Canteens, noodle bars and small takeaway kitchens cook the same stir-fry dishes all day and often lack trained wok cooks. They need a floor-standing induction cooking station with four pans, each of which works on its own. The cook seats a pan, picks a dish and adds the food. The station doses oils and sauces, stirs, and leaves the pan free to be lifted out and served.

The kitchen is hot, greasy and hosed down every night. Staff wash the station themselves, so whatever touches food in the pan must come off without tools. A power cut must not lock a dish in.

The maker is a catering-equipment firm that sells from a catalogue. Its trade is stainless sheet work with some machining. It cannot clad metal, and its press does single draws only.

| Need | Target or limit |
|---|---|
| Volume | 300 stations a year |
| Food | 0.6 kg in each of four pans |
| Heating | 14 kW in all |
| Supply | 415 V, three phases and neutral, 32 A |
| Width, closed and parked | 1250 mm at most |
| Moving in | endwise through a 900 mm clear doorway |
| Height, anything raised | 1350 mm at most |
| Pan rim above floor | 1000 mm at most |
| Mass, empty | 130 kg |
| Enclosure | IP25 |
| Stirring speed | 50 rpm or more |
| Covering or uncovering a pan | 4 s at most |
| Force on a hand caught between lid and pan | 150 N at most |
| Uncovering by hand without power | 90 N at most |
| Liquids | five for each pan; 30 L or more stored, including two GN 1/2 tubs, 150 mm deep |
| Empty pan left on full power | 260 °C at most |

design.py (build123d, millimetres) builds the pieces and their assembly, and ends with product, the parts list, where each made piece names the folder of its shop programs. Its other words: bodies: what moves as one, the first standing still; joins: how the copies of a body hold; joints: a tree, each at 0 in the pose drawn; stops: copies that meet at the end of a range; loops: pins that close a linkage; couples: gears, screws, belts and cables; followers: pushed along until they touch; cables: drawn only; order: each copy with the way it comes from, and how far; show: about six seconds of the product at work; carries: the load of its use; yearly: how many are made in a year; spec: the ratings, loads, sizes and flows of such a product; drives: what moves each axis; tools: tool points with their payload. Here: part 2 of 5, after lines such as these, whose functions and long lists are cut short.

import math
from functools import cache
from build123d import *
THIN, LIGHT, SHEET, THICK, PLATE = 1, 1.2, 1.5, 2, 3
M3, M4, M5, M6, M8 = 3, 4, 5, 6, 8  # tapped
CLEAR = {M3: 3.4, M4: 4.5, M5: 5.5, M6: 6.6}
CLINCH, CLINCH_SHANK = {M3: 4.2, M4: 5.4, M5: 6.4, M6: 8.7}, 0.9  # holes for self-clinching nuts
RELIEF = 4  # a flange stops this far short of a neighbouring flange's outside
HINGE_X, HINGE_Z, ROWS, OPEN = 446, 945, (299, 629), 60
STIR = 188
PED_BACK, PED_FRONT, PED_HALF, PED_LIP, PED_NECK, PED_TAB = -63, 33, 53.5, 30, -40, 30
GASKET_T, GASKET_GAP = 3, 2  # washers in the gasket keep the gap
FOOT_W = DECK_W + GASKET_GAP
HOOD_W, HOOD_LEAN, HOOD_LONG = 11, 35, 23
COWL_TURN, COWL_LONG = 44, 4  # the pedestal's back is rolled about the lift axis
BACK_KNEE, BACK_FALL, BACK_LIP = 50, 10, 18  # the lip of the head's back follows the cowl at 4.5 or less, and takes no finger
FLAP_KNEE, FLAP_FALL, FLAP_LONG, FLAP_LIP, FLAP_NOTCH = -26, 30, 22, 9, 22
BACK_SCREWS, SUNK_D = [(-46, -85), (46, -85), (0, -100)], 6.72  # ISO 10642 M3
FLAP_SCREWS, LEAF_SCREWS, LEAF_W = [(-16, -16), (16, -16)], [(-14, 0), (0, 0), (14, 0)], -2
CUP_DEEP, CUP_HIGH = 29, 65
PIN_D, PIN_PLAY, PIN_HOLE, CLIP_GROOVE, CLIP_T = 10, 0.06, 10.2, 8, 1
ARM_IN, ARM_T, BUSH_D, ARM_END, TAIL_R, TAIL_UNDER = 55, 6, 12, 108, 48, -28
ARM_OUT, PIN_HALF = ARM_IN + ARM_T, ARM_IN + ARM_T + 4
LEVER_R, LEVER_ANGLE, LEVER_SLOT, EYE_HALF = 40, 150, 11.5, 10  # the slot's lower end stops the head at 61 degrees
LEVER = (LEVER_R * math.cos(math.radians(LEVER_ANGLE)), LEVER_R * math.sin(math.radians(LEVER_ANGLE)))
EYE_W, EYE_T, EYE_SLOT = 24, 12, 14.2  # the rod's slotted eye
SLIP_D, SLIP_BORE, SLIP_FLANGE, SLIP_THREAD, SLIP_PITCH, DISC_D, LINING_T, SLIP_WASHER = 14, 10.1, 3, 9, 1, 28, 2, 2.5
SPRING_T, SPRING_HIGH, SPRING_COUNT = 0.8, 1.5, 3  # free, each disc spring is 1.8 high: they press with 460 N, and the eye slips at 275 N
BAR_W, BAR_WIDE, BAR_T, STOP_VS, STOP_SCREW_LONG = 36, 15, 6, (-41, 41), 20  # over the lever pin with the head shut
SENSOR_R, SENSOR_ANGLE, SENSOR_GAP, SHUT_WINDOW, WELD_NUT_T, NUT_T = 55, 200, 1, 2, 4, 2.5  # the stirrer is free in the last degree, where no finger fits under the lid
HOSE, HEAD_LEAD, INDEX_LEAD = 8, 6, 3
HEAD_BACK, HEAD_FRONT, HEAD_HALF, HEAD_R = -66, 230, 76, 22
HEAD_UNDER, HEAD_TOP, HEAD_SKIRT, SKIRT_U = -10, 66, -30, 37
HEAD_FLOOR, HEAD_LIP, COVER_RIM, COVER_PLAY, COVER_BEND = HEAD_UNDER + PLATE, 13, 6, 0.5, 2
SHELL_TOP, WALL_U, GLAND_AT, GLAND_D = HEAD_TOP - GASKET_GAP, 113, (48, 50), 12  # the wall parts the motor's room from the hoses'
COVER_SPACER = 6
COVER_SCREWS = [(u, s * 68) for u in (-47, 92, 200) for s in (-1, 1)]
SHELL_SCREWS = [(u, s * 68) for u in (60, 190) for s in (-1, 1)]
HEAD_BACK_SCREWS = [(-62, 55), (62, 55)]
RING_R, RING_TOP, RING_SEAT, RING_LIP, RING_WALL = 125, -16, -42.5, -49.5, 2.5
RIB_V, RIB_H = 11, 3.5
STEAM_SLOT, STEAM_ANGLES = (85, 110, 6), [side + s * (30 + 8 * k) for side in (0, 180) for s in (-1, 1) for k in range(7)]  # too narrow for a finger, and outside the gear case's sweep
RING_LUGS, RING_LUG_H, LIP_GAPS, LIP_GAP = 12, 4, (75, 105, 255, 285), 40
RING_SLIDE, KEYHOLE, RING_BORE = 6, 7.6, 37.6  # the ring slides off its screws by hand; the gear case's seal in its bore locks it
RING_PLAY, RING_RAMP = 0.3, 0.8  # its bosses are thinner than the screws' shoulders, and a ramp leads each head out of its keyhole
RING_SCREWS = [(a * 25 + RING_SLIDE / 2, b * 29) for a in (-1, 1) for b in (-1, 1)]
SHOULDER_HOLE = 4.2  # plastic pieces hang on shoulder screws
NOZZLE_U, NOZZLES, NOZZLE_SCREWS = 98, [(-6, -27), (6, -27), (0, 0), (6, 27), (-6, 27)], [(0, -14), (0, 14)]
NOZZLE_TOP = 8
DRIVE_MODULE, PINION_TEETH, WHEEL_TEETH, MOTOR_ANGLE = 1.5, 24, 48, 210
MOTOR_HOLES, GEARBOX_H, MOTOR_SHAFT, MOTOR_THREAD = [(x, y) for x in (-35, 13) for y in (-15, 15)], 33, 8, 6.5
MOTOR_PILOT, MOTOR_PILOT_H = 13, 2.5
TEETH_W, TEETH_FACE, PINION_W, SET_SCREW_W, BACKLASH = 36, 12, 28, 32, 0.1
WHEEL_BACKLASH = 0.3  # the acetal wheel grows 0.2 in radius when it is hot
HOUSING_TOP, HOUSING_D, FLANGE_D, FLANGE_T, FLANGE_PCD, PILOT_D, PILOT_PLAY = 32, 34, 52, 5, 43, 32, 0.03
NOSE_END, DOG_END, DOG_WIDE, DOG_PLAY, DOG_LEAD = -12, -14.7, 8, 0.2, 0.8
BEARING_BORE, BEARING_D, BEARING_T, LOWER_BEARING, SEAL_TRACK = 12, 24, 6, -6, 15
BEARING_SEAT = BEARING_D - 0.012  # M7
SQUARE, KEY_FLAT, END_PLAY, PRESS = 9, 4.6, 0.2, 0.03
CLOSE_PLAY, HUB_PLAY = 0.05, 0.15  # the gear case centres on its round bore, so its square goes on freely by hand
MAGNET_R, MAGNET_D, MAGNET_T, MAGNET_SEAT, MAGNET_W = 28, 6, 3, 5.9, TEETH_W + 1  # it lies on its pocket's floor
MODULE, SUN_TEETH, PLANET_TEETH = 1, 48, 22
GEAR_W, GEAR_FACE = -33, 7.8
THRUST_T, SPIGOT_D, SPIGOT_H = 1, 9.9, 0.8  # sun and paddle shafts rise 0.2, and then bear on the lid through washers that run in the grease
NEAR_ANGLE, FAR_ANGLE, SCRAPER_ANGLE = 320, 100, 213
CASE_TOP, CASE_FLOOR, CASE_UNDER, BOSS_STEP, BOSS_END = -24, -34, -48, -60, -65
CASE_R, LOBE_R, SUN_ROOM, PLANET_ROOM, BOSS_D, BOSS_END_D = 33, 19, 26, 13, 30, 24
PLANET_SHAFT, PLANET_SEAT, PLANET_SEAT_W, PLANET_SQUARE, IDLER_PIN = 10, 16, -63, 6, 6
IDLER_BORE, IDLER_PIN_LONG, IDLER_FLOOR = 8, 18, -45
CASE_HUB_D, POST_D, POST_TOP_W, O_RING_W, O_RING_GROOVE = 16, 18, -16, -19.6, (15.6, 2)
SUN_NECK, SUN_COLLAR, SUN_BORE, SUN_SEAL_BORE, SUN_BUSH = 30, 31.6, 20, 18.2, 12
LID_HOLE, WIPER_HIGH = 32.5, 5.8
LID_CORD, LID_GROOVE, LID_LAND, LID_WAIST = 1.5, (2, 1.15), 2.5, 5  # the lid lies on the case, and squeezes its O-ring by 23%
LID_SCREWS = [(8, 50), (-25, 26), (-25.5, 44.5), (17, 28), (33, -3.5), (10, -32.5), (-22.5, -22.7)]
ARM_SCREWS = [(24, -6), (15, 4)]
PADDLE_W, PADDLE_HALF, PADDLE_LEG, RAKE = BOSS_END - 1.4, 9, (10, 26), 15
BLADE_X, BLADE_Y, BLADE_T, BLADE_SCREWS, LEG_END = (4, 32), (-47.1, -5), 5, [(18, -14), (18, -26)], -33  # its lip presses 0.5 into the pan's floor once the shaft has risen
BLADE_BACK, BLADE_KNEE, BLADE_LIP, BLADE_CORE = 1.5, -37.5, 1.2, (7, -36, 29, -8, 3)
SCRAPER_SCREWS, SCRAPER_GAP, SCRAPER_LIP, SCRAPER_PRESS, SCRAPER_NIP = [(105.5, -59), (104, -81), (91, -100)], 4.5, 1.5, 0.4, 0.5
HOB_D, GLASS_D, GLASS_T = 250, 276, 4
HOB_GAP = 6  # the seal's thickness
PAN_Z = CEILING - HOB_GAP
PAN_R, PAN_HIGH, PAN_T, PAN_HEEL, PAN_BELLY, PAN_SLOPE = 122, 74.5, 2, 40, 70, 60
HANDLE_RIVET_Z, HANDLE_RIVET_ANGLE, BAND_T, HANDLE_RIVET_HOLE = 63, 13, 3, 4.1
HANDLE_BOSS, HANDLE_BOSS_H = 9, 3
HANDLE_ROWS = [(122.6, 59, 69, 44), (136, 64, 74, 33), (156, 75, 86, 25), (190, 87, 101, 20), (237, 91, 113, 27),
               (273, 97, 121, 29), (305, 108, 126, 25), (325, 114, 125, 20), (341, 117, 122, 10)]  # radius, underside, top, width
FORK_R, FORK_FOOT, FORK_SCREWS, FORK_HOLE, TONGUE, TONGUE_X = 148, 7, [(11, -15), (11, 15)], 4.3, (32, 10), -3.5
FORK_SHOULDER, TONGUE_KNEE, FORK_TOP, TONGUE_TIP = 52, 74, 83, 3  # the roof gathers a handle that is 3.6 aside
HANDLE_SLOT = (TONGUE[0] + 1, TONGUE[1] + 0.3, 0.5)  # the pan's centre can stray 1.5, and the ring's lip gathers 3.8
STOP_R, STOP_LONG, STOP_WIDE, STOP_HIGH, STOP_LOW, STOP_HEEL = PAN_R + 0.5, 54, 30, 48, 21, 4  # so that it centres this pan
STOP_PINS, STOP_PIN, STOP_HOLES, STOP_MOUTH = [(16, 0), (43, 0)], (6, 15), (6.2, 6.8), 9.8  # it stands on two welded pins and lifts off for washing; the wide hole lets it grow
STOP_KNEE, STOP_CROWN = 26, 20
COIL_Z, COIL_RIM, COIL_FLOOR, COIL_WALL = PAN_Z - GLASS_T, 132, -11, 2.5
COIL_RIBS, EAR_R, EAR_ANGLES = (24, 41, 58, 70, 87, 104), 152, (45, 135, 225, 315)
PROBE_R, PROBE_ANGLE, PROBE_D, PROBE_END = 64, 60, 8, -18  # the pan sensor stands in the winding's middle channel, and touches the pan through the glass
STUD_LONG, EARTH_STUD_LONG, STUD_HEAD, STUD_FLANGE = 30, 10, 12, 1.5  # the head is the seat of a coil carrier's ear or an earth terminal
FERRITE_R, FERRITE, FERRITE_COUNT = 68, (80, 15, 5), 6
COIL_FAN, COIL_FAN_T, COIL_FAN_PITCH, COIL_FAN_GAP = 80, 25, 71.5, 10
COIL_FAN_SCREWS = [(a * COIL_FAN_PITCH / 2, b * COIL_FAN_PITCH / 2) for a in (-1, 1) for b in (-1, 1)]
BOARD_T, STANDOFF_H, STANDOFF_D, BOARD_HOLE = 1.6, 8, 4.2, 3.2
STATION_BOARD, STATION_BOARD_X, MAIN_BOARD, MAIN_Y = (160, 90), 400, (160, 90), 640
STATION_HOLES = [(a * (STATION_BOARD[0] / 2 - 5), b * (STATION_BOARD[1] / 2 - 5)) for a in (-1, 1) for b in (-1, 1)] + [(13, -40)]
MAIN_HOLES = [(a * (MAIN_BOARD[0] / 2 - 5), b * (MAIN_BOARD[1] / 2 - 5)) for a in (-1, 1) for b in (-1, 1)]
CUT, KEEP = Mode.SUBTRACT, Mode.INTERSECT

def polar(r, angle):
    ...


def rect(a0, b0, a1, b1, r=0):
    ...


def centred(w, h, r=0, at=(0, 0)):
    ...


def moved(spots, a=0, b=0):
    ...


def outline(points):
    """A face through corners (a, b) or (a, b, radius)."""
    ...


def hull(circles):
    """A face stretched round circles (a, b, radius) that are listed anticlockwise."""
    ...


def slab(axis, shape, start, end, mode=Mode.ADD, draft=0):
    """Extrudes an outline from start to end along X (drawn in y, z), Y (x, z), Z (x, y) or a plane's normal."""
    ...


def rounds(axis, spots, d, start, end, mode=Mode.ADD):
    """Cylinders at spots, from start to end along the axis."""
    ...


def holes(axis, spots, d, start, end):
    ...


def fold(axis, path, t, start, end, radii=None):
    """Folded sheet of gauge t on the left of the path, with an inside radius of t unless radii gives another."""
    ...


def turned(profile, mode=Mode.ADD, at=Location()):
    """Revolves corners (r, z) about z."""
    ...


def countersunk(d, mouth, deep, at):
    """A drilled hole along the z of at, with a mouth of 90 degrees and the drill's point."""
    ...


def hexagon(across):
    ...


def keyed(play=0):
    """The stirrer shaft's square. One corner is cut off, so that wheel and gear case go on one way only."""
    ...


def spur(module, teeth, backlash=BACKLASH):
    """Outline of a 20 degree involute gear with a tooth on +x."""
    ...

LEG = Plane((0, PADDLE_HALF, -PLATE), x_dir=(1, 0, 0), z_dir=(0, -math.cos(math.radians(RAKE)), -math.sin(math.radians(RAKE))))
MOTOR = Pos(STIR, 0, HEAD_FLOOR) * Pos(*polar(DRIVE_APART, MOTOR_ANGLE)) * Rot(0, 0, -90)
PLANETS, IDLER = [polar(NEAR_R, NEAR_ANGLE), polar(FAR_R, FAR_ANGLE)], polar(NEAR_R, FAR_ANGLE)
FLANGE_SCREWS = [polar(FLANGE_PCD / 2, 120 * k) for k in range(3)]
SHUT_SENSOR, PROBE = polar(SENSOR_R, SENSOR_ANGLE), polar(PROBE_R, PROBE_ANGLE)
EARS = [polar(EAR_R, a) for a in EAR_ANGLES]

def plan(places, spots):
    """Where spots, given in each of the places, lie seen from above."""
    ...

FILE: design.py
def make_pedestal():
    """Its cheeks fill the cowl, and are closed but for the lever pin's slot."""
    with BuildPart() as pedestal:
        bend, step, r, tab, top = PED_FRONT - 2 * THICK - 2, FOOT_W + PED_LIP, -PED_BACK - THICK - 0.5, PED_BACK + PED_TAB + 0.5, BAR_W + BAR_T
        fold("Z", [(bend, -PED_HALF), (PED_FRONT, -PED_HALF), (PED_FRONT, PED_HALF), (bend, PED_HALF)], THICK, FOOT_W, 0)
        rear, front = LEVER[0] - BAR_WIDE / 2 - 0.1, LEVER[0] + BAR_WIDE / 2 + 0.1
        with BuildSketch(mode=Mode.PRIVATE) as cheek:
            add(outline([(PED_BACK + THICK, FOOT_W), (bend, FOOT_W), (bend, r), (-r, r, r), (-r, PED_NECK + 0.5), (tab, PED_NECK + 0.5), (tab, step, 1), (PED_BACK + THICK, step)]))
            add(outline([(bend, 14), (bend, r), (-r, r), (-r, top), (rear, top), (rear, BAR_W), (front, BAR_W), (front, top), (-20, top, 8), (14, 28, 8)]), mode=CUT)
            SlotArc(Edge.make_three_point_arc(*[polar(LEVER_R, LEVER_ANGLE + a) for a in (-3, OPEN / 2, OPEN)]), LEVER_SLOT, mode=CUT)
        for s in (-1, 1):
            slab("Y", cheek.face(), s * PED_HALF, s * (PED_HALF - THICK))
        tip = polar(HOOD_LONG, 90 + HOOD_LEAN)
        fold("Y", [(PED_FRONT, 0), (PED_FRONT, HOOD_W), (PED_FRONT + tip[0], HOOD_W + tip[1])], THICK, 5 - PED_HALF, PED_HALF - 5)
        holes("Y", [(0, 0)], PIN_D, -PED_HALF, PED_HALF)
        holes("Y", [SHUT_SENSOR], M8 + 0.2, 0, PED_HALF)
        holes("X", FLAP_SCREWS + moved(LEAF_SCREWS, 0, LEAF_W), CLINCH[M3], PED_FRONT - THICK, PED_FRONT)
    return pedestal.part


def make_stop_bar():
    """Welded into both cheeks; the lever pin comes up against its two screws."""
    with BuildPart() as bar:
        slab("Z", centred(BAR_WIDE, 2 * PED_HALF), 0, BAR_T)
        holes("Z", [(0, v) for v in STOP_VS], M6, 0, BAR_T)
    return bar.part


def make_pedestal_back():
    with BuildPart() as back:
        step, tab, r = FOOT_W + PED_LIP + 0.5, PED_BACK + PED_TAB, -PED_BACK
        end, corner = moved([polar(r, 180 - COWL_TURN)], *polar(COWL_LONG, 90 - COWL_TURN))[0], (PED_BACK, r * math.tan(math.radians(COWL_TURN / 2)))
        fold("Y", [end, corner, (PED_BACK, PED_NECK + 2)], THICK, -PED_HALF, PED_HALF, {0: r - THICK})
        fold("Z", [(tab, PED_HALF), (PED_BACK, PED_HALF), (PED_BACK, -PED_HALF), (tab, -PED_HALF)], THICK, step, PED_NECK)
        for w in (step - 2, PED_NECK):
            slab("X", rect(5 - PED_HALF, w, PED_HALF - 5, w + 2), PED_BACK, PED_BACK + THICK)
        slab("X", [(-PED_HALF, step - 2), (-PED_HALF, FOOT_W, 3), (PED_HALF, FOOT_W, 3), (PED_HALF, step - 2)], PED_BACK, PED_BACK + THICK)
        for v, w in BACK_SCREWS:
            countersunk(CLEAR[M3], SUNK_D, THICK, Pos(PED_BACK, v, w) * Rot(0, 90, 0))
    return back.part


def make_drip_flap():
    with BuildPart() as flap:
        v, along = PED_HALF - 4, lambda run, rise=0: tuple(Vector(PED_FRONT, FLAP_KNEE) + Vector(polar(run, -FLAP_FALL)) + Vector(polar(rise, 90 - FLAP_FALL)))[:2]
        fold("Y", [(PED_FRONT, -10), along(0), along(FLAP_LONG)], SHEET, -v, v)
        for span in ((-v, -FLAP_NOTCH), (FLAP_NOTCH, v)):
            fold("Y", [along(FLAP_LONG), along(FLAP_LONG + 4), along(FLAP_LONG + 4, FLAP_LIP)], SHEET, *span)
        slope = Plane((PED_FRONT, 0, FLAP_KNEE), x_dir=(0, 1, 0), z_dir=(math.cos(math.radians(FLAP_FALL)), 0, -math.sin(math.radians(FLAP_FALL))))
        fold(slope, [(PED_HALF, -6.5), (PED_HALF, SHEET), (-PED_HALF, SHEET), (-PED_HALF, -6.5)], SHEET, 4.5, FLAP_LONG - 2)
        holes("X", FLAP_SCREWS, CLEAR[M3], PED_FRONT, PED_FRONT + SHEET)
    return flap.part


def make_hinge_leaf():
    with BuildPart() as leaf:
        slab("Z", centred(42, 13, 3), 0, THICK)
        holes("Z", LEAF_SCREWS, CLEAR[M3], 0, THICK)
    return leaf.part


def make_drip_cup():
    with BuildPart() as cup:
        slab("Z", centred(CUP_DEEP, 2 * PED_HALF, 5), CUP_HIGH, 0, draft=1.5)
        fillet(cup.edges().group_by(Axis.Z)[0], 3)
        slab("Z", centred(CUP_DEEP - 2 * THICK, 2 * PED_HALF - 2 * THICK, 3), CUP_HIGH, THICK, CUT, draft=1.5)
        fillet(cup.edges().filter_by_position(Axis.Z, THICK - 0.01, THICK + 0.01), 1)
    return cup.part


def grooved_pin(groove):
    """Along z, with an E-clip groove beginning groove from the middle on each side."""
    with BuildPart() as pin:
        r = (PIN_D - PIN_PLAY) / 2
        side = [(r, groove), (CLIP_GROOVE / 2, groove), (CLIP_GROOVE / 2, groove + CLIP_T + 0.05), (r, groove + CLIP_T + 0.05), (r, PIN_HALF - 0.8), (r - 0.8, PIN_HALF), (0, PIN_HALF)]
        turned([(a, -z) for a, z in side[::-1]] + side)
    return pin.part


HINGE_GROOVE, LINK_GROOVE = PED_HALF - THICK - CLIP_T - 0.3, ARM_OUT + 0.3


def make_hinge_pin():
    return grooved_pin(HINGE_GROOVE)


def make_link_pin():
    return grooved_pin(LINK_GROOVE)


SLEEVE_D, SLEEVE_LONG = 14, ARM_IN - EYE_HALF - 0.8


def make_pin_sleeve():
    with BuildPart() as sleeve:
        r = SLEEVE_D / 2
        turned([(PIN_HOLE / 2, 0), (r, 0), (r, SLEEVE_LONG - 0.4), (r - 0.4, SLEEVE_LONG), (PIN_HOLE / 2, SLEEVE_LONG)])
    return sleeve.part


SLIP_SEAT = EYE_T / 2 + LINING_T
SLIP_NUT = SLIP_SEAT + SLIP_WASHER + SPRING_COUNT * SPRING_HIGH
SLIP_END = SLIP_NUT + 2 * NUT_T + 2


def make_slip_bush():
    """Turns on the lever pin, and clamps the rod's slotted eye between two friction discs. Its end is threaded M14 x 1."""
    with BuildPart() as bush:
        r, bore, back = SLIP_D / 2, SLIP_BORE / 2, -SLIP_SEAT - SLIP_FLANGE
        turned([(bore + 0.4, back), (DISC_D / 2, back), (DISC_D / 2, -SLIP_SEAT), (r, -SLIP_SEAT), (r, SLIP_END - 0.7), (r - 0.7, SLIP_END), (bore + 0.4, SLIP_END), (bore, SLIP_END - 0.4), (bore, back + 0.4)])
        slab("Z", centred(2 * DISC_D, EYE_W), back, SLIP_END, KEEP)  # spanner flats
    return bush.part


# Head, about the lift axis
def make_head_floor():
    with BuildPart() as floor:
        rear = SKIRT_U + 0.5
        slab("Z", [(rear, -HEAD_HALF), (HEAD_FRONT, -HEAD_HALF, HEAD_R), (HEAD_FRONT, HEAD_HALF, HEAD_R), (rear, HEAD_HALF)], HEAD_UNDER, HEAD_FLOOR)
        for spots, d in (([(STIR, 0)], PILOT_D), (plan([MOTOR], [(0, 0)]), MOTOR_PILOT), (moved(FLANGE_SCREWS, STIR) + plan([MOTOR], MOTOR_HOLES), CLEAR[M4]), (SHELL_SCREWS, CLEAR[M3]),
                         (moved(NOZZLES, NOZZLE_U), 7), (moved(RING_SCREWS, STIR) + moved(NOZZLE_SCREWS, NOZZLE_U), M3)):
            holes("Z", spots, d, HEAD_UNDER, HEAD_FLOOR)
    return floor.part


def make_head_arm():
    """Its tail covers the slot in the pedestal's cheek at every angle, and ends in the flag that the shut sensor sees."""
    with BuildPart() as arm:
        slab("Z", hull([(0, 0, TAIL_R), (ARM_END - 4, HEAD_FLOOR + 4, 4)]), 0, ARM_T)
        slab("Z", [(0, 0), (*polar(SENSOR_R + 6, SENSOR_ANGLE - SHUT_WINDOW), 1), (1 - SENSOR_R, TAIL_UNDER, 8), (0, TAIL_UNDER)], 0, ARM_T)
        slab("Z", [(ARM_END, HEAD_FLOOR), (14, HEAD_FLOOR, 6), (5, -14, 10), (-30, TAIL_UNDER, 10), (-TAIL_R, TAIL_UNDER), (-TAIL_R, -TAIL_R), (ARM_END, -TAIL_R)], 0, ARM_T, CUT)
        holes("Z", [(0, 0)], BUSH_D, 0, ARM_T)
        holes("Z", [LEVER], PIN_D, 0, ARM_T)
    return arm.part


def make_head_shell():
    """Bedded on the floor in RTV silicone."""
    with BuildPart() as shell:  # the slits at its front corners are welded shut and ground flush
        back, lap, corner = HEAD_BACK + SHEET, PED_HALF + 2, HEAD_FRONT - HEAD_R
        under, over, end = HEAD_FLOOR + RELIEF, SHELL_TOP - RELIEF, corner - 1 - SHEET
        fold("Z", [(corner - 1, -HEAD_HALF), (HEAD_FRONT, -HEAD_HALF), (HEAD_FRONT, HEAD_HALF), (corner - 1, HEAD_HALF)], SHEET, HEAD_FLOOR, SHELL_TOP, {0: HEAD_R - SHEET, 1: HEAD_R - SHEET})
        wall = [(back + RELIEF, over), (back + RELIEF, HEAD_SKIRT, 18), (SKIRT_U, HEAD_SKIRT, 1), (SKIRT_U, HEAD_FLOOR), (SKIRT_U + 6, HEAD_FLOOR), (SKIRT_U + 6, under), (corner - 1, under), (corner - 1, over)]
        for s in (-1, 1):
            v, lip = s * HEAD_HALF, s * (HEAD_HALF - HEAD_LIP)
            slab("Y", wall, v, v - s * SHEET)
            fold("X", [(v, over), (v, SHELL_TOP), (lip, SHELL_TOP)][::s], SHEET, back + 8, end)
            fold("X", [(lip, HEAD_FLOOR), (v, HEAD_FLOOR), (v, under)][::s], SHEET, SKIRT_U + 8, end)
            fold("Z", [(back + RELIEF, v), (back, v), (back, s * lap)][::s], SHEET, HEAD_SKIRT + 18, over)
        holes("Z", COVER_SCREWS, CLINCH[M3], over, SHELL_TOP)
        holes("Z", SHELL_SCREWS, CLINCH[M3], HEAD_FLOOR, under)
        holes("X", HEAD_BACK_SCREWS, CLINCH[M3], back, back + SHEET)
    return shell.part


def make_head_wall():
    """Welded across the shell, it closes the motor's room against hinge, hoses and nozzles."""
    with BuildPart() as wall:
        v, lip, low, high = HEAD_HALF - SHEET, HEAD_HALF - HEAD_LIP, HEAD_FLOOR + SHEET, SHELL_TOP - SHEET
        side = [(lip, HEAD_FLOOR), (lip, low), (v, low, SHEET), (v, high, SHEET), (lip, high), (lip, SHELL_TOP)]
        slab("X", side + [(-p[0], *p[1:]) for p in side[::-1]], WALL_U, WALL_U + SHEET)
        holes("X", [GLAND_AT], GLAND_D + 0.2, WALL_U, WALL_U + SHEET)
    return wall.part


def make_head_back():
    with BuildPart() as back:
        v, notch, top, root = 67, PED_HALF + 2, HEAD_TOP - COVER_RIM + 2, BACK_KNEE + RELIEF
        slab("X", [(-v, -18, 2), (-notch, -18, 2), (-notch, root), (notch, root), (notch, -18, 2), (v, -18, 2), (v, top, 2), (-v, top, 2)], HEAD_BACK, HEAD_BACK + SHEET)
        knee = (HEAD_BACK, BACK_KNEE)
        fold("Y", [(HEAD_BACK, root), knee, *moved([knee], *polar(BACK_LIP, -BACK_FALL))], SHEET, -PED_HALF, PED_HALF)
        holes("X", HEAD_BACK_SCREWS, CLEAR[M3], HEAD_BACK, HEAD_BACK + SHEET)
    return back.part


def cover_outline(grow):
    """The cover's inside, grown all round."""
    g = COVER_PLAY + grow
    return [(HEAD_BACK - g, -HEAD_HALF - g, 4 + g), (HEAD_FRONT + g, -HEAD_HALF - g, HEAD_R + g), (HEAD_FRONT + g, HEAD_HALF + g, HEAD_R + g), (HEAD_BACK - g, HEAD_HALF + g, 4 + g)]

def make_head_cover():
    with BuildPart() as cover:
        rim = HEAD_TOP + THIN - COVER_RIM
        slab("Z", cover_outline(THIN), rim, HEAD_TOP + THIN)
        fillet(cover.edges().group_by(Axis.Z)[-1], COVER_BEND + THIN)
        slab("Z", cover_outline(0), rim, HEAD_TOP, CUT)
        fillet(cover.edges().filter_by_position(Axis.Z, HEAD_TOP - 0.01, HEAD_TOP + 0.01), COVER_BEND)
        holes("Z", COVER_SCREWS, CLEAR[M3], HEAD_TOP, HEAD_TOP + THIN)
    return cover.part


def make_cover_gasket():
    """Stuck in the cover, it lies on the shell's lips, its front and the wall; spacers in its holes keep the squeeze at a third."""
    with BuildPart() as gasket:
        rear, v, front = COVER_SCREWS[0][0] - 8, HEAD_HALF - HEAD_LIP - 2, HEAD_FRONT - 10
        slab("Z", [(rear, -HEAD_HALF), (HEAD_FRONT, -HEAD_HALF, HEAD_R), (HEAD_FRONT, HEAD_HALF, HEAD_R), (rear, HEAD_HALF), (rear, v), (WALL_U - 4, v, 4), (WALL_U - 4, -v, 4), (rear, -v)], 0, GASKET_T)
        slab("Z", rect(WALL_U + SHEET + 4, -v, front, v, 10), 0, GASKET_T, CUT)
        holes("Z", COVER_SCREWS, COVER_SPACER, 0, GASKET_T)
    return gasket.part


def make_nozzle_block():
    with BuildPart() as block:
        slab("Z", centred(26, 68, 5), 0, RING_WALL)
        top, tip = NOZZLE_TOP - HEAD_FLOOR, RING_TOP - RING_WALL - HEAD_FLOOR
        for spot in NOZZLES:
            turned([(0, tip), (2.8, tip), (3.1, 0), (3.1, RING_WALL), (2.8, top), (0, top)], at=Pos(*spot))  # spigot for a hose of 5 bore
            turned([(0, tip), (1.7, tip), (1.5, 0), (1.7, top), (0, top)], CUT, Pos(*spot))
        holes("Z", NOZZLE_SCREWS, SHOULDER_HOLE, 0, RING_WALL)
    return block.part


def ring_ribs(drop):
    """The stiffening beads and the four screw bosses, drop below the ring's upper skin."""
    skin = RING_TOP - drop
    beads = [centred(104, 17, 4, (a * 78, b * RIB_V)) for a in (-1, 1) for b in (-1, 1)] + [centred(17, 86, 4, (0, b * 87)) for b in (-1, 1)]
    with BuildPart() as ribs:
        for bead in beads:
            slab("Z", bead, skin, skin + RIB_H, draft=45)
            slab("Z", bead, skin - RING_WALL, skin)
        turned([(0, skin - RING_WALL), (114.2 - drop, skin - RING_WALL), (113.6 - drop, skin + RIB_H), (0, skin + RIB_H)], KEEP)
        for u, v in RING_SCREWS:
            top = HEAD_UNDER - drop + RING_RAMP if drop else HEAD_UNDER - RING_PLAY
            slab("Z", hull([(u, v, 9.8 - drop), (u - RING_SLIDE, v, 9.8 - drop)]), skin, top, draft=20)
            if drop:
                slab("Y", [(u - 0.75 * RING_SLIDE, top), (u - 0.5, top - RING_RAMP), (u + KEYHOLE, top - RING_RAMP), (u + KEYHOLE, top)], v - KEYHOLE, v + KEYHOLE, CUT)
    return ribs.part


def make_lid_ring():
    with BuildPart() as ring:
        under, flange = RING_TOP - RING_WALL, RING_SEAT + RING_WALL
        turned([(0, RING_TOP), (115, RING_TOP, 3.5), (117.3, flange, 1), (RING_R, flange), (RING_R, RING_SEAT), (119.3, RING_SEAT), (116.2, RING_LIP), (115.1, RING_LIP), (114.9, RING_SEAT),
                (112.8, under, 1), (0, under)])
        for angle in LIP_GAPS:
            gap = [(-LIP_GAP / 2, RING_SEAT), (-LIP_GAP / 2 - 2, RING_LIP), (LIP_GAP / 2 + 2, RING_LIP), (LIP_GAP / 2, RING_SEAT)]
            slab(Plane(Rot(0, 0, angle) * Plane.YZ.location), gap, 105, RING_R, CUT)
        for k in range(RING_LUGS):
            slab(Plane.XY.rotated((0, 0, 360 * (k + 0.5) / RING_LUGS)), rect(116, -0.8, RING_R - 0.5, 0.8), flange, flange + RING_LUG_H, draft=2)
        add(ring_ribs(0))
        add(ring_ribs(RING_WALL), mode=CUT)
        inner, outer, wide = STEAM_SLOT
        for angle in STEAM_ANGLES:
            slab(Plane(Rot(0, 0, angle)), hull([(r, 0, wide / 2) for r in (inner + wide / 2, outer - wide / 2)]), under, RING_TOP, CUT)
        holes("Z", [(0, 0)], RING_BORE, under, RING_TOP)
        for u, v in RING_SCREWS:
            slab("Z", hull([(u, v, SHOULDER_HOLE / 2), (u - RING_SLIDE, v, SHOULDER_HOLE / 2)]), under, HEAD_UNDER, CUT)
        holes("Z", moved(RING_SCREWS, -RING_SLIDE), KEYHOLE, under, HEAD_UNDER)
        for v, long, wide in ((-27, 21, 8), (0, 12, 7), (27, 21, 8)):
            slab("Z", centred(long + RING_SLIDE, wide, wide / 2, (NOZZLE_U - STIR - RING_SLIDE / 2, v)), under - RING_WALL, RING_TOP + RIB_H, CUT)
    return ring.part


# Stirrer drive, about its axis
SUN_TOP, UPPER_BEARING, FLANGE_TOP = GEAR_W + GEAR_FACE, HOUSING_TOP - BEARING_T, HEAD_FLOOR + FLANGE_T
SHAFT_SEAT, SHAFT_TOP, SHAFT_END, WHEEL_TOP = HOUSING_TOP + END_PLAY, TEETH_W + TEETH_FACE + 0.1, CASE_UNDER + 0.5, TEETH_W + TEETH_FACE
HOUSING_BORE, HUB_D, WHEEL_NOSE = 20.5, 20, 15.4
THREAD_DEEP, PLANET_THREAD, ARM_THREAD, LID_THREAD = 12, 10, 9, 7
LID_TOP, SUN_END, SEAL_LEAD = CASE_TOP + PLATE, NOSE_END - 0.3, (3.5, 3)  # a cone leads each shaft into its seal's lip
NECK_TOP, SHAFT_PILOT = LID_TOP + WIPER_HIGH, BEARING_BORE - CLOSE_PLAY


def make_bearing_housing():
    with BuildPart() as housing:
        pilot, seat, dog = (PILOT_D - PILOT_PLAY) / 2, BEARING_SEAT / 2, DOG_WIDE / 2
        turned([(seat + 0.4, DOG_END), (pilot - 0.5, DOG_END), (pilot, DOG_END + 0.5), (pilot, HEAD_FLOOR), (FLANGE_D / 2, HEAD_FLOOR),
                (FLANGE_D / 2, FLANGE_TOP), (HOUSING_D / 2, FLANGE_TOP), (HOUSING_D / 2, HOUSING_TOP - 0.5), (HOUSING_D / 2 - 0.5, HOUSING_TOP), (seat + 0.4, HOUSING_TOP), (seat, HOUSING_TOP - 0.4),
                (seat, UPPER_BEARING), (HOUSING_BORE / 2, UPPER_BEARING), (HOUSING_BORE / 2, LOWER_BEARING + BEARING_T), (seat, LOWER_BEARING + BEARING_T), (seat, NOSE_END + 0.4),
                (seat + 0.4, NOSE_END - 0.4)])
        for s in (-1, 1):  # two dogs stay, and hold the sun gear still
            slab("X", [(s * (dog - DOG_LEAD), DOG_END), (s * PILOT_D, DOG_END), (s * PILOT_D, NOSE_END), (s * dog, NOSE_END), (s * dog, DOG_END + DOG_LEAD)], -PILOT_D, PILOT_D, CUT)
        holes("Z", FLANGE_SCREWS, M4, HEAD_FLOOR, FLANGE_TOP)
    return housing.part


def squared(corners, start, end):
    """Mills flats on a shaft's end."""
    slab("Z", outline(centred(40, 40)) - outline(corners), start, end, CUT)


def make_stirrer_shaft():
    with BuildPart() as shaft:
        r, pilot, track = BEARING_BORE / 2, SHAFT_PILOT / 2, SEAL_TRACK / 2
        turned([(0, SHAFT_END), (pilot - 2, SHAFT_END), (pilot, SHAFT_END + 2), (pilot, NOSE_END - SEAL_LEAD[0]), (track, NOSE_END), (track, LOWER_BEARING), (r, LOWER_BEARING),
                (r, SHAFT_TOP - 0.5), (r - 0.5, SHAFT_TOP), (0, SHAFT_TOP)])
        squared(keyed(HUB_PLAY), SHAFT_END, CASE_FLOOR)
        squared(keyed(CLOSE_PLAY), SHAFT_SEAT, SHAFT_TOP)
        holes("Z", [(0, 0)], M5, SHAFT_END, SHAFT_END + THREAD_DEEP)  # left-hand thread, so that stirring tightens the gear case's thumb screw
        holes("Z", [(0, 0)], M5, SHAFT_TOP - THREAD_DEEP, SHAFT_TOP)
    return shaft.part


def make_drive_wheel():
    with BuildPart() as wheel:
        slab("Z", spur(DRIVE_MODULE, WHEEL_TEETH, WHEEL_BACKLASH), TEETH_W, WHEEL_TOP)
        turned([(0, SHAFT_SEAT), (WHEEL_NOSE / 2, SHAFT_SEAT), (WHEEL_NOSE / 2, SHAFT_SEAT + 1), (HUB_D / 2, SHAFT_SEAT + 3), (HUB_D / 2, TEETH_W), (0, TEETH_W)])
        slab("Z", keyed(), SHAFT_SEAT, WHEEL_TOP, CUT)
        holes("Z", [(-MAGNET_R, 0)], MAGNET_SEAT, MAGNET_W, WHEEL_TOP)
    return wheel.part


def make_drive_pinion():
    with BuildPart() as pinion:
        slab("Z", spur(DRIVE_MODULE, PINION_TEETH), TEETH_W, WHEEL_TOP)
        rounds("Z", [(0, 0)], HUB_D, PINION_W, TEETH_W)
        holes("Z", [(0, 0)], MOTOR_SHAFT, PINION_W, WHEEL_TOP)
        holes("X", [(0, SET_SCREW_W)], M4, 0, HUB_D / 2)
    return pinion.part


SUN_BUSH_TOP = CASE_FLOOR + SUN_BUSH


def make_sun_gear():
    """Stays in the gear case, in mesh; the housing's dogs drop into the slot in its collar."""
    with BuildPart() as sun:
        slab("Z", spur(MODULE, SUN_TEETH), GEAR_W, SUN_TOP)
        turned([(0, SUN_TOP), (SUN_NECK / 2, SUN_TOP), (SUN_NECK / 2, NECK_TOP), (SUN_COLLAR / 2, NECK_TOP), (SUN_COLLAR / 2, SUN_END - 0.8), (SUN_COLLAR / 2 - 0.8, SUN_END), (0, SUN_END)])
        turned([(0, GEAR_W), (SUN_BORE / 2 + 0.4, GEAR_W), (SUN_BORE / 2, GEAR_W + 0.4), (SUN_BORE / 2, SUN_BUSH_TOP), (SUN_SEAL_BORE / 2, SUN_BUSH_TOP + 0.9), (SUN_SEAL_BORE / 2, SUN_END), (0, SUN_END)], CUT)
        slab("Z", centred(2 * SUN_COLLAR, DOG_WIDE + DOG_PLAY), NECK_TOP, SUN_END, CUT)
    return sun.part


def make_case_hub():
    """Knurled and pressed into the gear case. Its post carries the sun gear, and keeps the shaft's bore apart from the gear room."""
    with BuildPart() as hub:
        seat, post, (groove, wide), bore = (CASE_HUB_D + PRESS) / 2, (POST_D - CLOSE_PLAY) / 2, O_RING_GROOVE, BEARING_BORE / 2
        low, high = O_RING_W - wide / 2, O_RING_W + wide / 2
        turned([(0, CASE_UNDER), (seat - 0.5, CASE_UNDER), (seat, CASE_UNDER + 0.5), (seat, CASE_FLOOR), (post, CASE_FLOOR), (post, low), (groove / 2, low), (groove / 2, high), (post, high),
                (post, POST_TOP_W - 0.8), (post - 0.8, POST_TOP_W), (bore + 0.8, POST_TOP_W), (bore, POST_TOP_W - 0.8), (bore, CASE_FLOOR), (0, CASE_FLOOR)])
        slab("Z", keyed(), CASE_UNDER, POST_TOP_W, CUT)
    return hub.part


def make_idler_gear():
    with BuildPart() as idler:
        slab("Z", spur(MODULE, PLANET_TEETH), GEAR_W, SUN_TOP)
        holes("Z", [(0, 0)], IDLER_BORE, GEAR_W, SUN_TOP)
    return idler.part


PLANET_END, PLANET_R, PLANET_NOSE = PADDLE_W - PLATE + 0.2, PLANET_SHAFT / 2 - 0.02, 8.4


def make_paddle_shaft():
    with BuildPart() as shaft:
        slab("Z", spur(MODULE, PLANET_TEETH), GEAR_W, SUN_TOP)
        nose = PLANET_NOSE / 2
        turned([(0, PLANET_END), (nose - 0.8, PLANET_END), (nose, PLANET_END + 0.8), (nose, PADDLE_W), (PLANET_R, PADDLE_W + SEAL_LEAD[1]), (PLANET_R, GEAR_W), (0, GEAR_W)])
        rounds("Z", [(0, 0)], SPIGOT_D, SUN_TOP, SUN_TOP + SPIGOT_H)
        squared(centred(PLANET_SQUARE, PLANET_SQUARE), PLANET_END, PADDLE_W)
        holes("Z", [(0, 0)], M4, PLANET_END, PLANET_END + PLANET_THREAD)
    return shaft.part


ARM_HOLES = plan([Rot(0, 0, SCRAPER_ANGLE)], ARM_SCREWS)


def case_outline():
    return hull([(*PLANETS[0], LOBE_R), (*PLANETS[1], LOBE_R), (*polar(4, SCRAPER_ANGLE), CASE_R)])


def gear_room(less=0):
    with BuildSketch() as room:
        Circle(SUN_ROOM - less)
        with Locations(*PLANETS, IDLER):
            Circle(PLANET_ROOM - less)
    return room.face()


def seal_line(grow=0):
    """A face whose rim is the middle of the lid's O-ring, grown all round."""
    room = gear_room(-LID_LAND - grow)
    waists = [v for v in room.vertices() if len({round(e.arc_center.Y, 2) for e in room.edges() if e.distance_to(v) < 1e-4}) > 1]
    return room.fillet_2d(LID_WAIST - grow, waists)


def case_blank():
    with BuildPart() as blank:
        slab("Z", case_outline(), CASE_UNDER, CASE_TOP)
        fillet(blank.edges().group_by(Axis.Z)[0], 2)
        for spot in PLANETS:
            turned([(0, CASE_UNDER), (BOSS_D / 2, CASE_UNDER), (BOSS_D / 2, BOSS_STEP, 1.5), (BOSS_END_D / 2, BOSS_STEP), (BOSS_END_D / 2, BOSS_END, 1.5), (0, BOSS_END)], at=Pos(*spot))
    return blank.part


def make_gear_case():
    with BuildPart() as case:
        add(case_blank())
        slab("Z", gear_room(), CASE_FLOOR, CASE_TOP, CUT)
        slab("Z", (seal_line(LID_GROOVE[0] / 2) - seal_line(-LID_GROOVE[0] / 2)).face(), CASE_TOP - LID_GROOVE[1], CASE_TOP, CUT)
        holes("Z", PLANETS, PLANET_SEAT, PLANET_SEAT_W, CASE_FLOOR)
        holes("Z", PLANETS, PLANET_SHAFT + 0.5, BOSS_END, PLANET_SEAT_W)
        holes("Z", [IDLER], IDLER_PIN - PRESS, IDLER_FLOOR, CASE_FLOOR)
        holes("Z", [(0, 0)], CASE_HUB_D, CASE_UNDER, CASE_FLOOR)
        holes("Z", LID_SCREWS, M3, CASE_TOP - LID_THREAD, CASE_TOP)
        holes("Z", ARM_HOLES, M4, CASE_UNDER, CASE_UNDER + ARM_THREAD)
    return case.part


def make_gear_case_lid():
    with BuildPart() as lid:
        slab("Z", case_outline(), CASE_TOP, LID_TOP)
        holes("Z", [(0, 0)], LID_HOLE, CASE_TOP, LID_TOP)
        holes("Z", LID_SCREWS, CLEAR[M3], CASE_TOP, LID_TOP)
    return lid.part


def make_paddle():
    """Its top lies on z = 0."""
    with BuildPart() as paddle:
        flat, tip = PADDLE_HALF - 2.5, polar(8, RAKE - 90)
        slab("Z", centred(2 * PADDLE_LEG[1], 2 * flat), -PLATE, 0)
        for turn in (Rot(0, 0, 0), Rot(0, 0, 180)):
            fold(Plane(turn * Plane.YZ.location), [(0, -PLATE), (PADDLE_HALF, -PLATE), (PADDLE_HALF + tip[0], tip[1] - PLATE)], PLATE, *PADDLE_LEG)
            leg = Plane(turn * LEG.location)
            slab(leg, [(PADDLE_LEG[0], -8), (PADDLE_LEG[0], LEG_END, 4), (PADDLE_LEG[1], LEG_END, 4), (PADDLE_LEG[1], -8)], -PLATE, 0)
            holes(leg, BLADE_SCREWS, CLEAR[M3], -PLATE, 0)
        slab("Z", centred(PLANET_SQUARE + 0.2, PLANET_SQUARE + 0.2), -PLATE, 0, CUT)
    return paddle.part


def make_inner_paddle():
    """The other hand: it turns against the outer one, and on both the blades lead and their lips trail."""
    return mirror(make_paddle(), Plane.YZ)


def make_blade_core():
    with BuildPart() as core:
        slab("Z", rect(*BLADE_CORE), 0, PLATE)
        holes("Z", BLADE_SCREWS, M3, 0, PLATE)
    return core.part


def make_blade():
    """Moulded round its core, which bears on the paddle's leg at z = 0."""
    with BuildPart() as blade:
        (x0, x1), (y0, y1) = BLADE_X, BLADE_Y
        slab("Z", [(x0, y0, 4), (x1, y0, 14), (x1, y1, 3), (x0, y1, 3)], BLADE_T, -BLADE_BACK, draft=3)
        slab("X", [(y0, BLADE_T - BLADE_LIP), (y0, -BLADE_BACK), (BLADE_KNEE, -BLADE_BACK)], x0, x1, CUT)
        slab("Z", rect(PADDLE_LEG[0] - 0.2, LEG_END - 0.2, PADDLE_LEG[1] + 0.2, 0, 4.2), -BLADE_BACK, 0, CUT)
        slab("Z", rect(*BLADE_CORE), 0, PLATE, CUT)
        holes("Z", BLADE_SCREWS, M3 + 0.1, PLATE, BLADE_T)
    return blade.part


def make_inner_blade():
    return mirror(make_blade(), Plane.YZ)


def pan_line(inset):
    """Corners (r, z, radius) of the pan's heel and belly, inset from its outside."""
    slope, rest = math.radians(PAN_SLOPE), math.radians(90 - PAN_SLOPE)
    flat = PAN_R - PAN_HEEL * math.sin(slope) - PAN_BELLY * (1 - math.sin(slope))
    upright = PAN_HEEL * (1 - math.cos(slope)) + PAN_BELLY * math.cos(slope)
    return [(flat + (PAN_HEEL - inset) * math.tan(slope / 2), inset, PAN_HEEL - inset), (PAN_R - inset, upright - (PAN_BELLY - inset) * math.tan(rest / 2), PAN_BELLY - inset)]


def make_scraper_arm():
    with BuildPart() as arm:
        under, side, span = CASE_UNDER - PLATE, -PLATE, (100, 111)
        slab("Z", [(-10, 10, 8), (-10, -10, 8), (60, -22, 20), (span[1], -22, 4), (span[1], -8), (70, -8, 10), (20, 10, 20)], under, CASE_UNDER)
        fold("X", [(-8, under), (side, under), (side, under - 4)], PLATE, *span)
        slab("Y", [(span[0], under - 4), (span[0], -79, 20), (82, -102, 4), (91, -108, 4), (span[1], -84, 30), (span[1], under - 4)], side, 0)
        holes("Z", [(0, 0)], CLEAR[M5], under, CASE_UNDER)
        holes("Z", ARM_SCREWS, CLEAR[M4], under, CASE_UNDER)
        holes("Y", SCRAPER_SCREWS, M3, side, 0)
    return arm.part


def make_scraper():
    """About its middle screw. A thin lip on its leading face is drawn into the pan's wall, and ends below the handle's rivets."""
    with BuildPart() as scraper:
        top, own, back = CASE_UNDER - 3, [-v for v in SCRAPER_SCREWS[1]], [(98, -85, 22), (72, -102, 6)]
        for inset, high, corner, draft in ((PAN_T + SCRAPER_GAP, BLADE_T, 3, 10), (PAN_T - SCRAPER_PRESS, SCRAPER_LIP, 2, 0)):
            edge = moved([(72, inset, 3), *pan_line(inset)], 0, PAN_Z - HINGE_Z)
            slab("Z", moved(edge + [(PAN_R - inset, top - 10.5), (114, top, corner), (98, top, 3), *back], *own), 0, high, draft=draft)
        holes("Z", moved(SCRAPER_SCREWS, *own), SHOULDER_HOLE, 0, BLADE_T)
    return scraper.part


# Pan and hob, about the pan's axis
HANDLE_RIVETS = [Plane((0, 0, HANDLE_RIVET_Z), x_dir=(0, 0, 1), z_dir=(*polar(1, a), 0)) for a in (-HANDLE_RIVET_ANGLE, HANDLE_RIVET_ANGLE)]


def make_pan():
    with BuildPart() as pan:
        turned([(0, 0), *pan_line(0), (PAN_R, PAN_HIGH), (PAN_R - PAN_T, PAN_HIGH), *pan_line(PAN_T)[::-1], (0, PAN_T)])
        for plane in HANDLE_RIVETS:
            holes(plane, [(0, 0)], HANDLE_RIVET_HOLE, PAN_R - 5, PAN_R + 1)
    return pan.part


@cache
def handle_blank():
    """As cast, with 0.5 a side to broach out of its slot."""
    with BuildPart() as handle:
        for r, low, high, wide in HANDLE_ROWS:
            with BuildSketch(Plane((r, 0, (low + high) / 2), x_dir=(0, 0, 1), z_dir=(1, 0, 0))):
                Ellipse((high - low) / 2, wide / 2)
        loft()
        with BuildPart() as band:
            rounds("Z", [(0, 0)], 2 * (PAN_R + BAND_T), HANDLE_RIVET_Z - 8, HANDLE_RIVET_Z + 8)
            slab("X", centred(74, 16, 7, (0, HANDLE_RIVET_Z)), 100, 130, KEEP)
        for plane in HANDLE_RIVETS:
            slab(plane, hexagon(HANDLE_BOSS), PAN_R + 1, PAN_R + BAND_T + HANDLE_BOSS_H)
        holes("Z", [(0, 0)], 2 * PAN_R, 0, PAN_HIGH)
        slab("Z", centred(16, 8, 4, (326, 0)), 100, 130, CUT)
        slab("Z", centred(HANDLE_SLOT[0] - 1, HANDLE_SLOT[1] - 1, HANDLE_SLOT[2], (FORK_R + TONGUE_X, 0)), 50, 100, CUT)
        slab("Y", [(204, 80), (312, 80), (312, 121.5, 4), (273, 116, 40), (237, 108, 40), (204, 100, 4)], -6.5, 6.5, CUT)  # hollow underside
    return handle.part


def make_pan_handle():
    with BuildPart() as handle:
        add(handle_blank())
        slab("Z", centred(*HANDLE_SLOT, (FORK_R + TONGUE_X, 0)), 50, 100, CUT)
        for plane in HANDLE_RIVETS:
            holes(plane, [(0, 0)], HANDLE_RIVET_HOLE, PAN_R - 1, PAN_R + BAND_T + HANDLE_BOSS_H)
    return handle.part


def fork_blank(stock=0):
    """With stock on the tongue's flanks, it is the casting."""
    with BuildPart() as fork:
        inner, outer, w, tip = TONGUE_X - TONGUE[0] / 2, TONGUE_X + TONGUE[0] / 2, TONGUE[1] / 2 + stock, TONGUE_TIP / 2
        knee = TONGUE_KNEE - stock * (FORK_TOP - TONGUE_KNEE) / (TONGUE[1] / 2 - tip)
        side = [(10, 0), (10, FORK_SHOULDER, 3), (w, FORK_SHOULDER), (w, knee), (tip, FORK_TOP)]
        slab("X", side + [(-p[0], *p[1:]) for p in side[::-1]], inner, outer + 5)
        slab("Y", [(inner, 0), (outer + 5, 0), (outer + 5, 60), (outer, 66), (outer, FORK_TOP, 9), (inner + 11, FORK_TOP, 9), (inner, 66, 9)], -20, 20, KEEP)
        slab("Z", centred(42, 42, 3), 0, FORK_FOOT)
        slab("X", rect(-5, 9, 5, 42, 3), outer - 1, outer + 5, CUT)
    return fork.part


def make_handle_fork():
    with BuildPart() as fork:
        add(fork_blank())
        holes("Z", FORK_SCREWS, M4, 0, FORK_FOOT)
    return fork.part


STOP_SIDE, STOP_EDGE = [(STOP_HEEL, 0), (STOP_LONG, 0), (STOP_LONG, STOP_LOW, 4), (27, STOP_LOW, 6), (22, STOP_HIGH, 4), (0, STOP_HIGH, 4)], 1.5
STOP_FRONT = [(s * v, z, r) for s in (1, -1) for v, z, r in ((STOP_WIDE / 2 + 0.5, -0.5, 0), (STOP_WIDE / 2 + 0.5, STOP_KNEE, 0), (STOP_CROWN / 2, STOP_HIGH, 4))[::s]]


def make_pan_stop():
    with BuildPart() as stop:
        slab("Y", STOP_SIDE, -STOP_WIDE / 2, STOP_WIDE / 2)
        for side in (0, -1):
            chamfer(stop.faces().sort_by(Axis.Y)[side].edges(), STOP_EDGE)
        slab("X", STOP_FRONT, -1, STOP_LONG, KEEP)
        for spot, d in zip(STOP_PINS, STOP_HOLES):
            countersunk(d, STOP_MOUTH, STOP_PIN[1] + 1, Pos(*spot))
    return stop.part


def make_hob_seal():
    """Bonded to deck and glass with RTV silicone, so that the carrier's ears need not squeeze it."""
    with BuildPart() as seal:
        turned(rect(HOB_D / 2, 0, GLASS_D / 2, HOB_GAP))
    return seal.part


COIL_UNDER, EAR_TOP = COIL_FLOOR - COIL_WALL, GLASS_T + HOB_GAP
COIL_FAN_TOP = COIL_UNDER - COIL_FAN_GAP
FERRITES = [Rot(0, 0, 30 + 360 * k / FERRITE_COUNT) * Pos(FERRITE_R, 0, COIL_UNDER) for k in range(FERRITE_COUNT)]


def make_coil_carrier():
    """Its rim carries the hob glass at z = 0."""
    with BuildPart() as carrier:
        ribs = [p for r in COIL_RIBS[::-1] for p in ((r + 0.9, COIL_FLOOR), (r + 0.75, -4), (r - 0.75, -4), (r - 0.9, COIL_FLOOR))]
        turned([(4, COIL_UNDER), (COIL_RIM, COIL_UNDER), (COIL_RIM - 0.25, 0), (COIL_RIM - 2.3, 0), (COIL_RIM - 2.5, COIL_FLOOR), *ribs, (4, COIL_FLOOR)])
        slab("X", [(-4, COIL_FLOOR), (4, COIL_FLOOR), (4.3, 0), (-4.3, 0)], 20, 110, CUT)  # the winding's crossover
        for angle, ear in zip(EAR_ANGLES, EARS):
            slab(Plane(Rot(0, 0, angle)), hull([(COIL_RIM - 10, 0, 22), (EAR_R, 0, 9)]), COIL_UNDER, COIL_FLOOR)
            turned([(0, COIL_FLOOR), (5.9, COIL_FLOOR), (5.5, EAR_TOP - STUD_FLANGE), (0, EAR_TOP - STUD_FLANGE)], at=Pos(*ear))
            turned([(0, COIL_UNDER), (CLEAR[M5] / 2, COIL_UNDER), (CLEAR[M5] / 2 + 0.3, EAR_TOP), (0, EAR_TOP)], CUT, Pos(*ear))
            for v in (-3.5, 3.5):
                rib, post = Plane(Rot(0, 0, angle) * Pos(0, v) * Plane.YZ.location), GLASS_T + HOB_GAP / 2
                slab(rib, [(-1.1, COIL_FLOOR), (1.1, COIL_FLOOR), (0.9, -1), (-0.9, -1)], COIL_RIM - 1.5, EAR_R - 3)
                slab(rib, [(-0.9, -1), (0.9, -1), (0.75, post), (-0.75, post)], GLASS_D / 2 + 0.6, EAR_R - 3)  # centres the glass and its seal
        for place in FERRITES:
            fence = outline(centred(FERRITE[0] + 4, FERRITE[1] + 4, 1)) - outline(centred(FERRITE[0] + 0.6, FERRITE[1] + 0.6))
            slab(Plane(place), fence, -3, 0)
        for spot in COIL_FAN_SCREWS:
            turned([(1.55, COIL_FAN_TOP), (3.8, COIL_FAN_TOP), (4, COIL_UNDER), (1.45, COIL_UNDER)], at=Pos(*spot))
        with BuildSketch(Plane.XY.offset(COIL_UNDER)) as vents:  # the fan blows at the winding's underside, and over its top from the middle to the rim
            for k in range(FERRITE_COUNT):
                for r, half, wide in ((PROBE_R, 8, PROBE_D + 0.5), (78.5, 15, 12), (95.5, 18, 12)):
                    SlotArc(Edge.make_three_point_arc(*[polar(r, 60 * k + a) for a in (-half, 0, half)]), wide)
            for r, d, angles in ((17.5, 8, range(0, 360, 60)), (49.5, 12, range(0, 360, 60)), (118, 14, range(30, 360, 30))):
                with Locations(*[polar(r, a) for a in angles]):
                    Circle(d / 2)
        extrude(vents.sketch, COIL_WALL, dir=(0, 0, 1), mode=CUT)
        holes("Z", [(116, -6), (116, 6)], 8, COIL_UNDER, COIL_FLOOR)  # leads
    return carrier.part


def bare_board(size, spots):
    with BuildPart() as board:
        slab("Z", centred(*size, 2), 0, BOARD_T)
        holes("Z", spots, BOARD_HOLE, 0, BOARD_T)
    return board.part


def make_station_board():
    return bare_board(STATION_BOARD, STATION_HOLES)


def make_main_board():
    return bare_board(MAIN_BOARD, MAIN_HOLES)

# Standard parts
def make_button_screw(d, long):
    with BuildPart() as screw:  # ISO 7380
        r, high = {M3: 2.85, M4: 3.8, M5: 4.75, M6: 5.25}[d], 0.55 * d
        turned([(0, -long), (d / 2, -long), (d / 2, 0), (r, 0), (r, 0.15 * high), (0.75 * r, 0.75 * high), (0.45 * r, high), (0, high)])
        slab("Z", hexagon(0.63 * d), 0.3 * high, high, CUT)
    return screw.part


def make_countersunk_screw(d, long, head):
    with BuildPart() as screw:  # ISO 10642
        turned([(0, -long), (d / 2, -long), (d / 2, (d - head) / 2), (head / 2, 0), (0, 0)])
        slab("Z", hexagon(0.63 * d), -0.37 * d, 0, CUT)
    return screw.part


def make_tapping_screw(d, long, head, high):
    with BuildPart() as screw:
        turned([(0, -long), (0.1 * d, -long), (d / 2, 0.8 * d - long), (d / 2, 0), (head / 2, 0), (head / 2, 0.58 * high), (head / 3, high), (0, high)])
        for slot in (centred(0.95 * d, 1), centred(1, 0.95 * d)):
            slab("Z", slot, high / 2, high, CUT)
    return screw.part


def make_set_screw(d, long):
    with BuildPart() as screw:  # ISO 4026
        turned([(0, -long), (0.375 * d, -long), (d / 2, d / 8 - long), (d / 2, 0), (0, 0)])
        slab("Z", hexagon(d / 2), -d / 2, 0, CUT)
    return screw.part


def make_thumb_screw(d, long, head, disc, collar=0):
    with BuildPart() as screw:  # its rim is knurled
        turned([(0, -long), (d / 2, -long), (d / 2, 0), *[(d, 0), (d, collar)] * bool(collar), (head / 2, collar, 0.5), (head / 2, collar + disc, 0.5), (0, collar + disc)])
    return screw.part


def make_shoulder_screw(d, thread, shoulder, long, head, high):
    """Its shoulder stands on z = 0."""
    with BuildPart() as screw:
        turned([(0, -thread), (d / 2, -thread), (d / 2, 0), (shoulder / 2, 0), (shoulder / 2, long), (head / 2, long), (head / 2, long + high), (0, long + high)])
        slab("Z", hexagon(shoulder / 2), long + 0.4 * high, long + high, CUT)
    return screw.part


def make_ring(bore, outside, high):
    """Washers, spacers, bearing rings and standoffs."""
    with BuildPart() as ring:
        turned(rect(bore / 2, 0, outside / 2, high))
    return ring.part


def make_pin(d, long):
    with BuildPart() as pin:
        rounds("Z", [(0, 0)], d, 0, long)
    return pin.part


def make_clinch_nut(d):
    with BuildPart() as nut:
        r, high = {M3: (3.15, 1.5), M4: (3.95, 2), M5: (4.35, 2), M6: (5.5, 4)}[d]
        turned([(d / 2, -CLINCH_SHANK), (CLINCH[d] / 2, -CLINCH_SHANK), (CLINCH[d] / 2, 0), (r, 0), (r, high), (d / 2, high)])
    return nut.part


def make_nut(d, across, high):
    with BuildPart() as nut:
        slab("Z", hexagon(across), 0, high)
        holes("Z", [(0, 0)], d, 0, high)
    return nut.part


def make_lock_nut():
    with BuildPart() as nut:  # ISO 7040 M5
        add(make_nut(M5, 8, 4.7))
        turned([(M5 / 2, 4.7), (3.75, 4.7), (3.2, 6.2), (M5 / 2, 6.2)])
    return nut.part


def make_weld_stud(long):
    with BuildPart() as stud:
        turned([(0, 0), (STUD_HEAD / 2, 0), (STUD_HEAD / 2, STUD_FLANGE), (M5 / 2, STUD_FLANGE), (M5 / 2, STUD_FLANGE + long), (0, STUD_FLANGE + long)])
    return stud.part


def make_weld_pin():
    with BuildPart() as pin:  # ISO 13918 UT
        r, long = STOP_PIN[0] / 2, STOP_PIN[1]
        turned([(0, 0), (r + 0.75, 0), (r + 0.75, 1), (r, 1), (r, long - 0.5), (r - 0.5, long), (0, long)])
    return pin.part


def make_disc_spring():
    """As fitted; its outer edge stands on z = 0."""
    with BuildPart() as spring:  # DIN 2093 C 28
        turned([(DISC_D / 2, 0), (DISC_D / 2, SPRING_T), (EYE_SLOT / 2, SPRING_HIGH), (EYE_SLOT / 2, SPRING_HIGH - SPRING_T)])
    return spring.part


def make_gland():
    with BuildPart() as gland:
        r = GLAND_D / 2
        turned([(0, -8), (r, -8), (r, 5.5), (8.4, 5.5), (8.4, 16), (r, 22), (0, 22)])
        slab("Z", hexagon(15), 0, 3.5)
        holes("Z", [(0, 0)], HEAD_LEAD + 0.2, -8, 22)
    return gland.part


def make_ring_terminal():
    with BuildPart() as terminal:
        slab("Z", hull([(0, 0, 5), (-14, 0, 3)]), 0, 1)
        rounds("X", [(0, 3)], 6, -22, -12)
        holes("Z", [(0, 0)], 5.3, 0, 1)
    return terminal.part


def make_e_clip():
    with BuildPart() as clip:  # DIN 6799 8, open toward -x
        turned(rect(CLIP_GROOVE / 2, 0, 8, CLIP_T))
        slab("Z", [(0, -3.5), (0, 3.5), (-4, 3.5), (-9, 5), (-9, -5), (-4, -3.5)], 0, CLIP_T, CUT)
    return clip.part
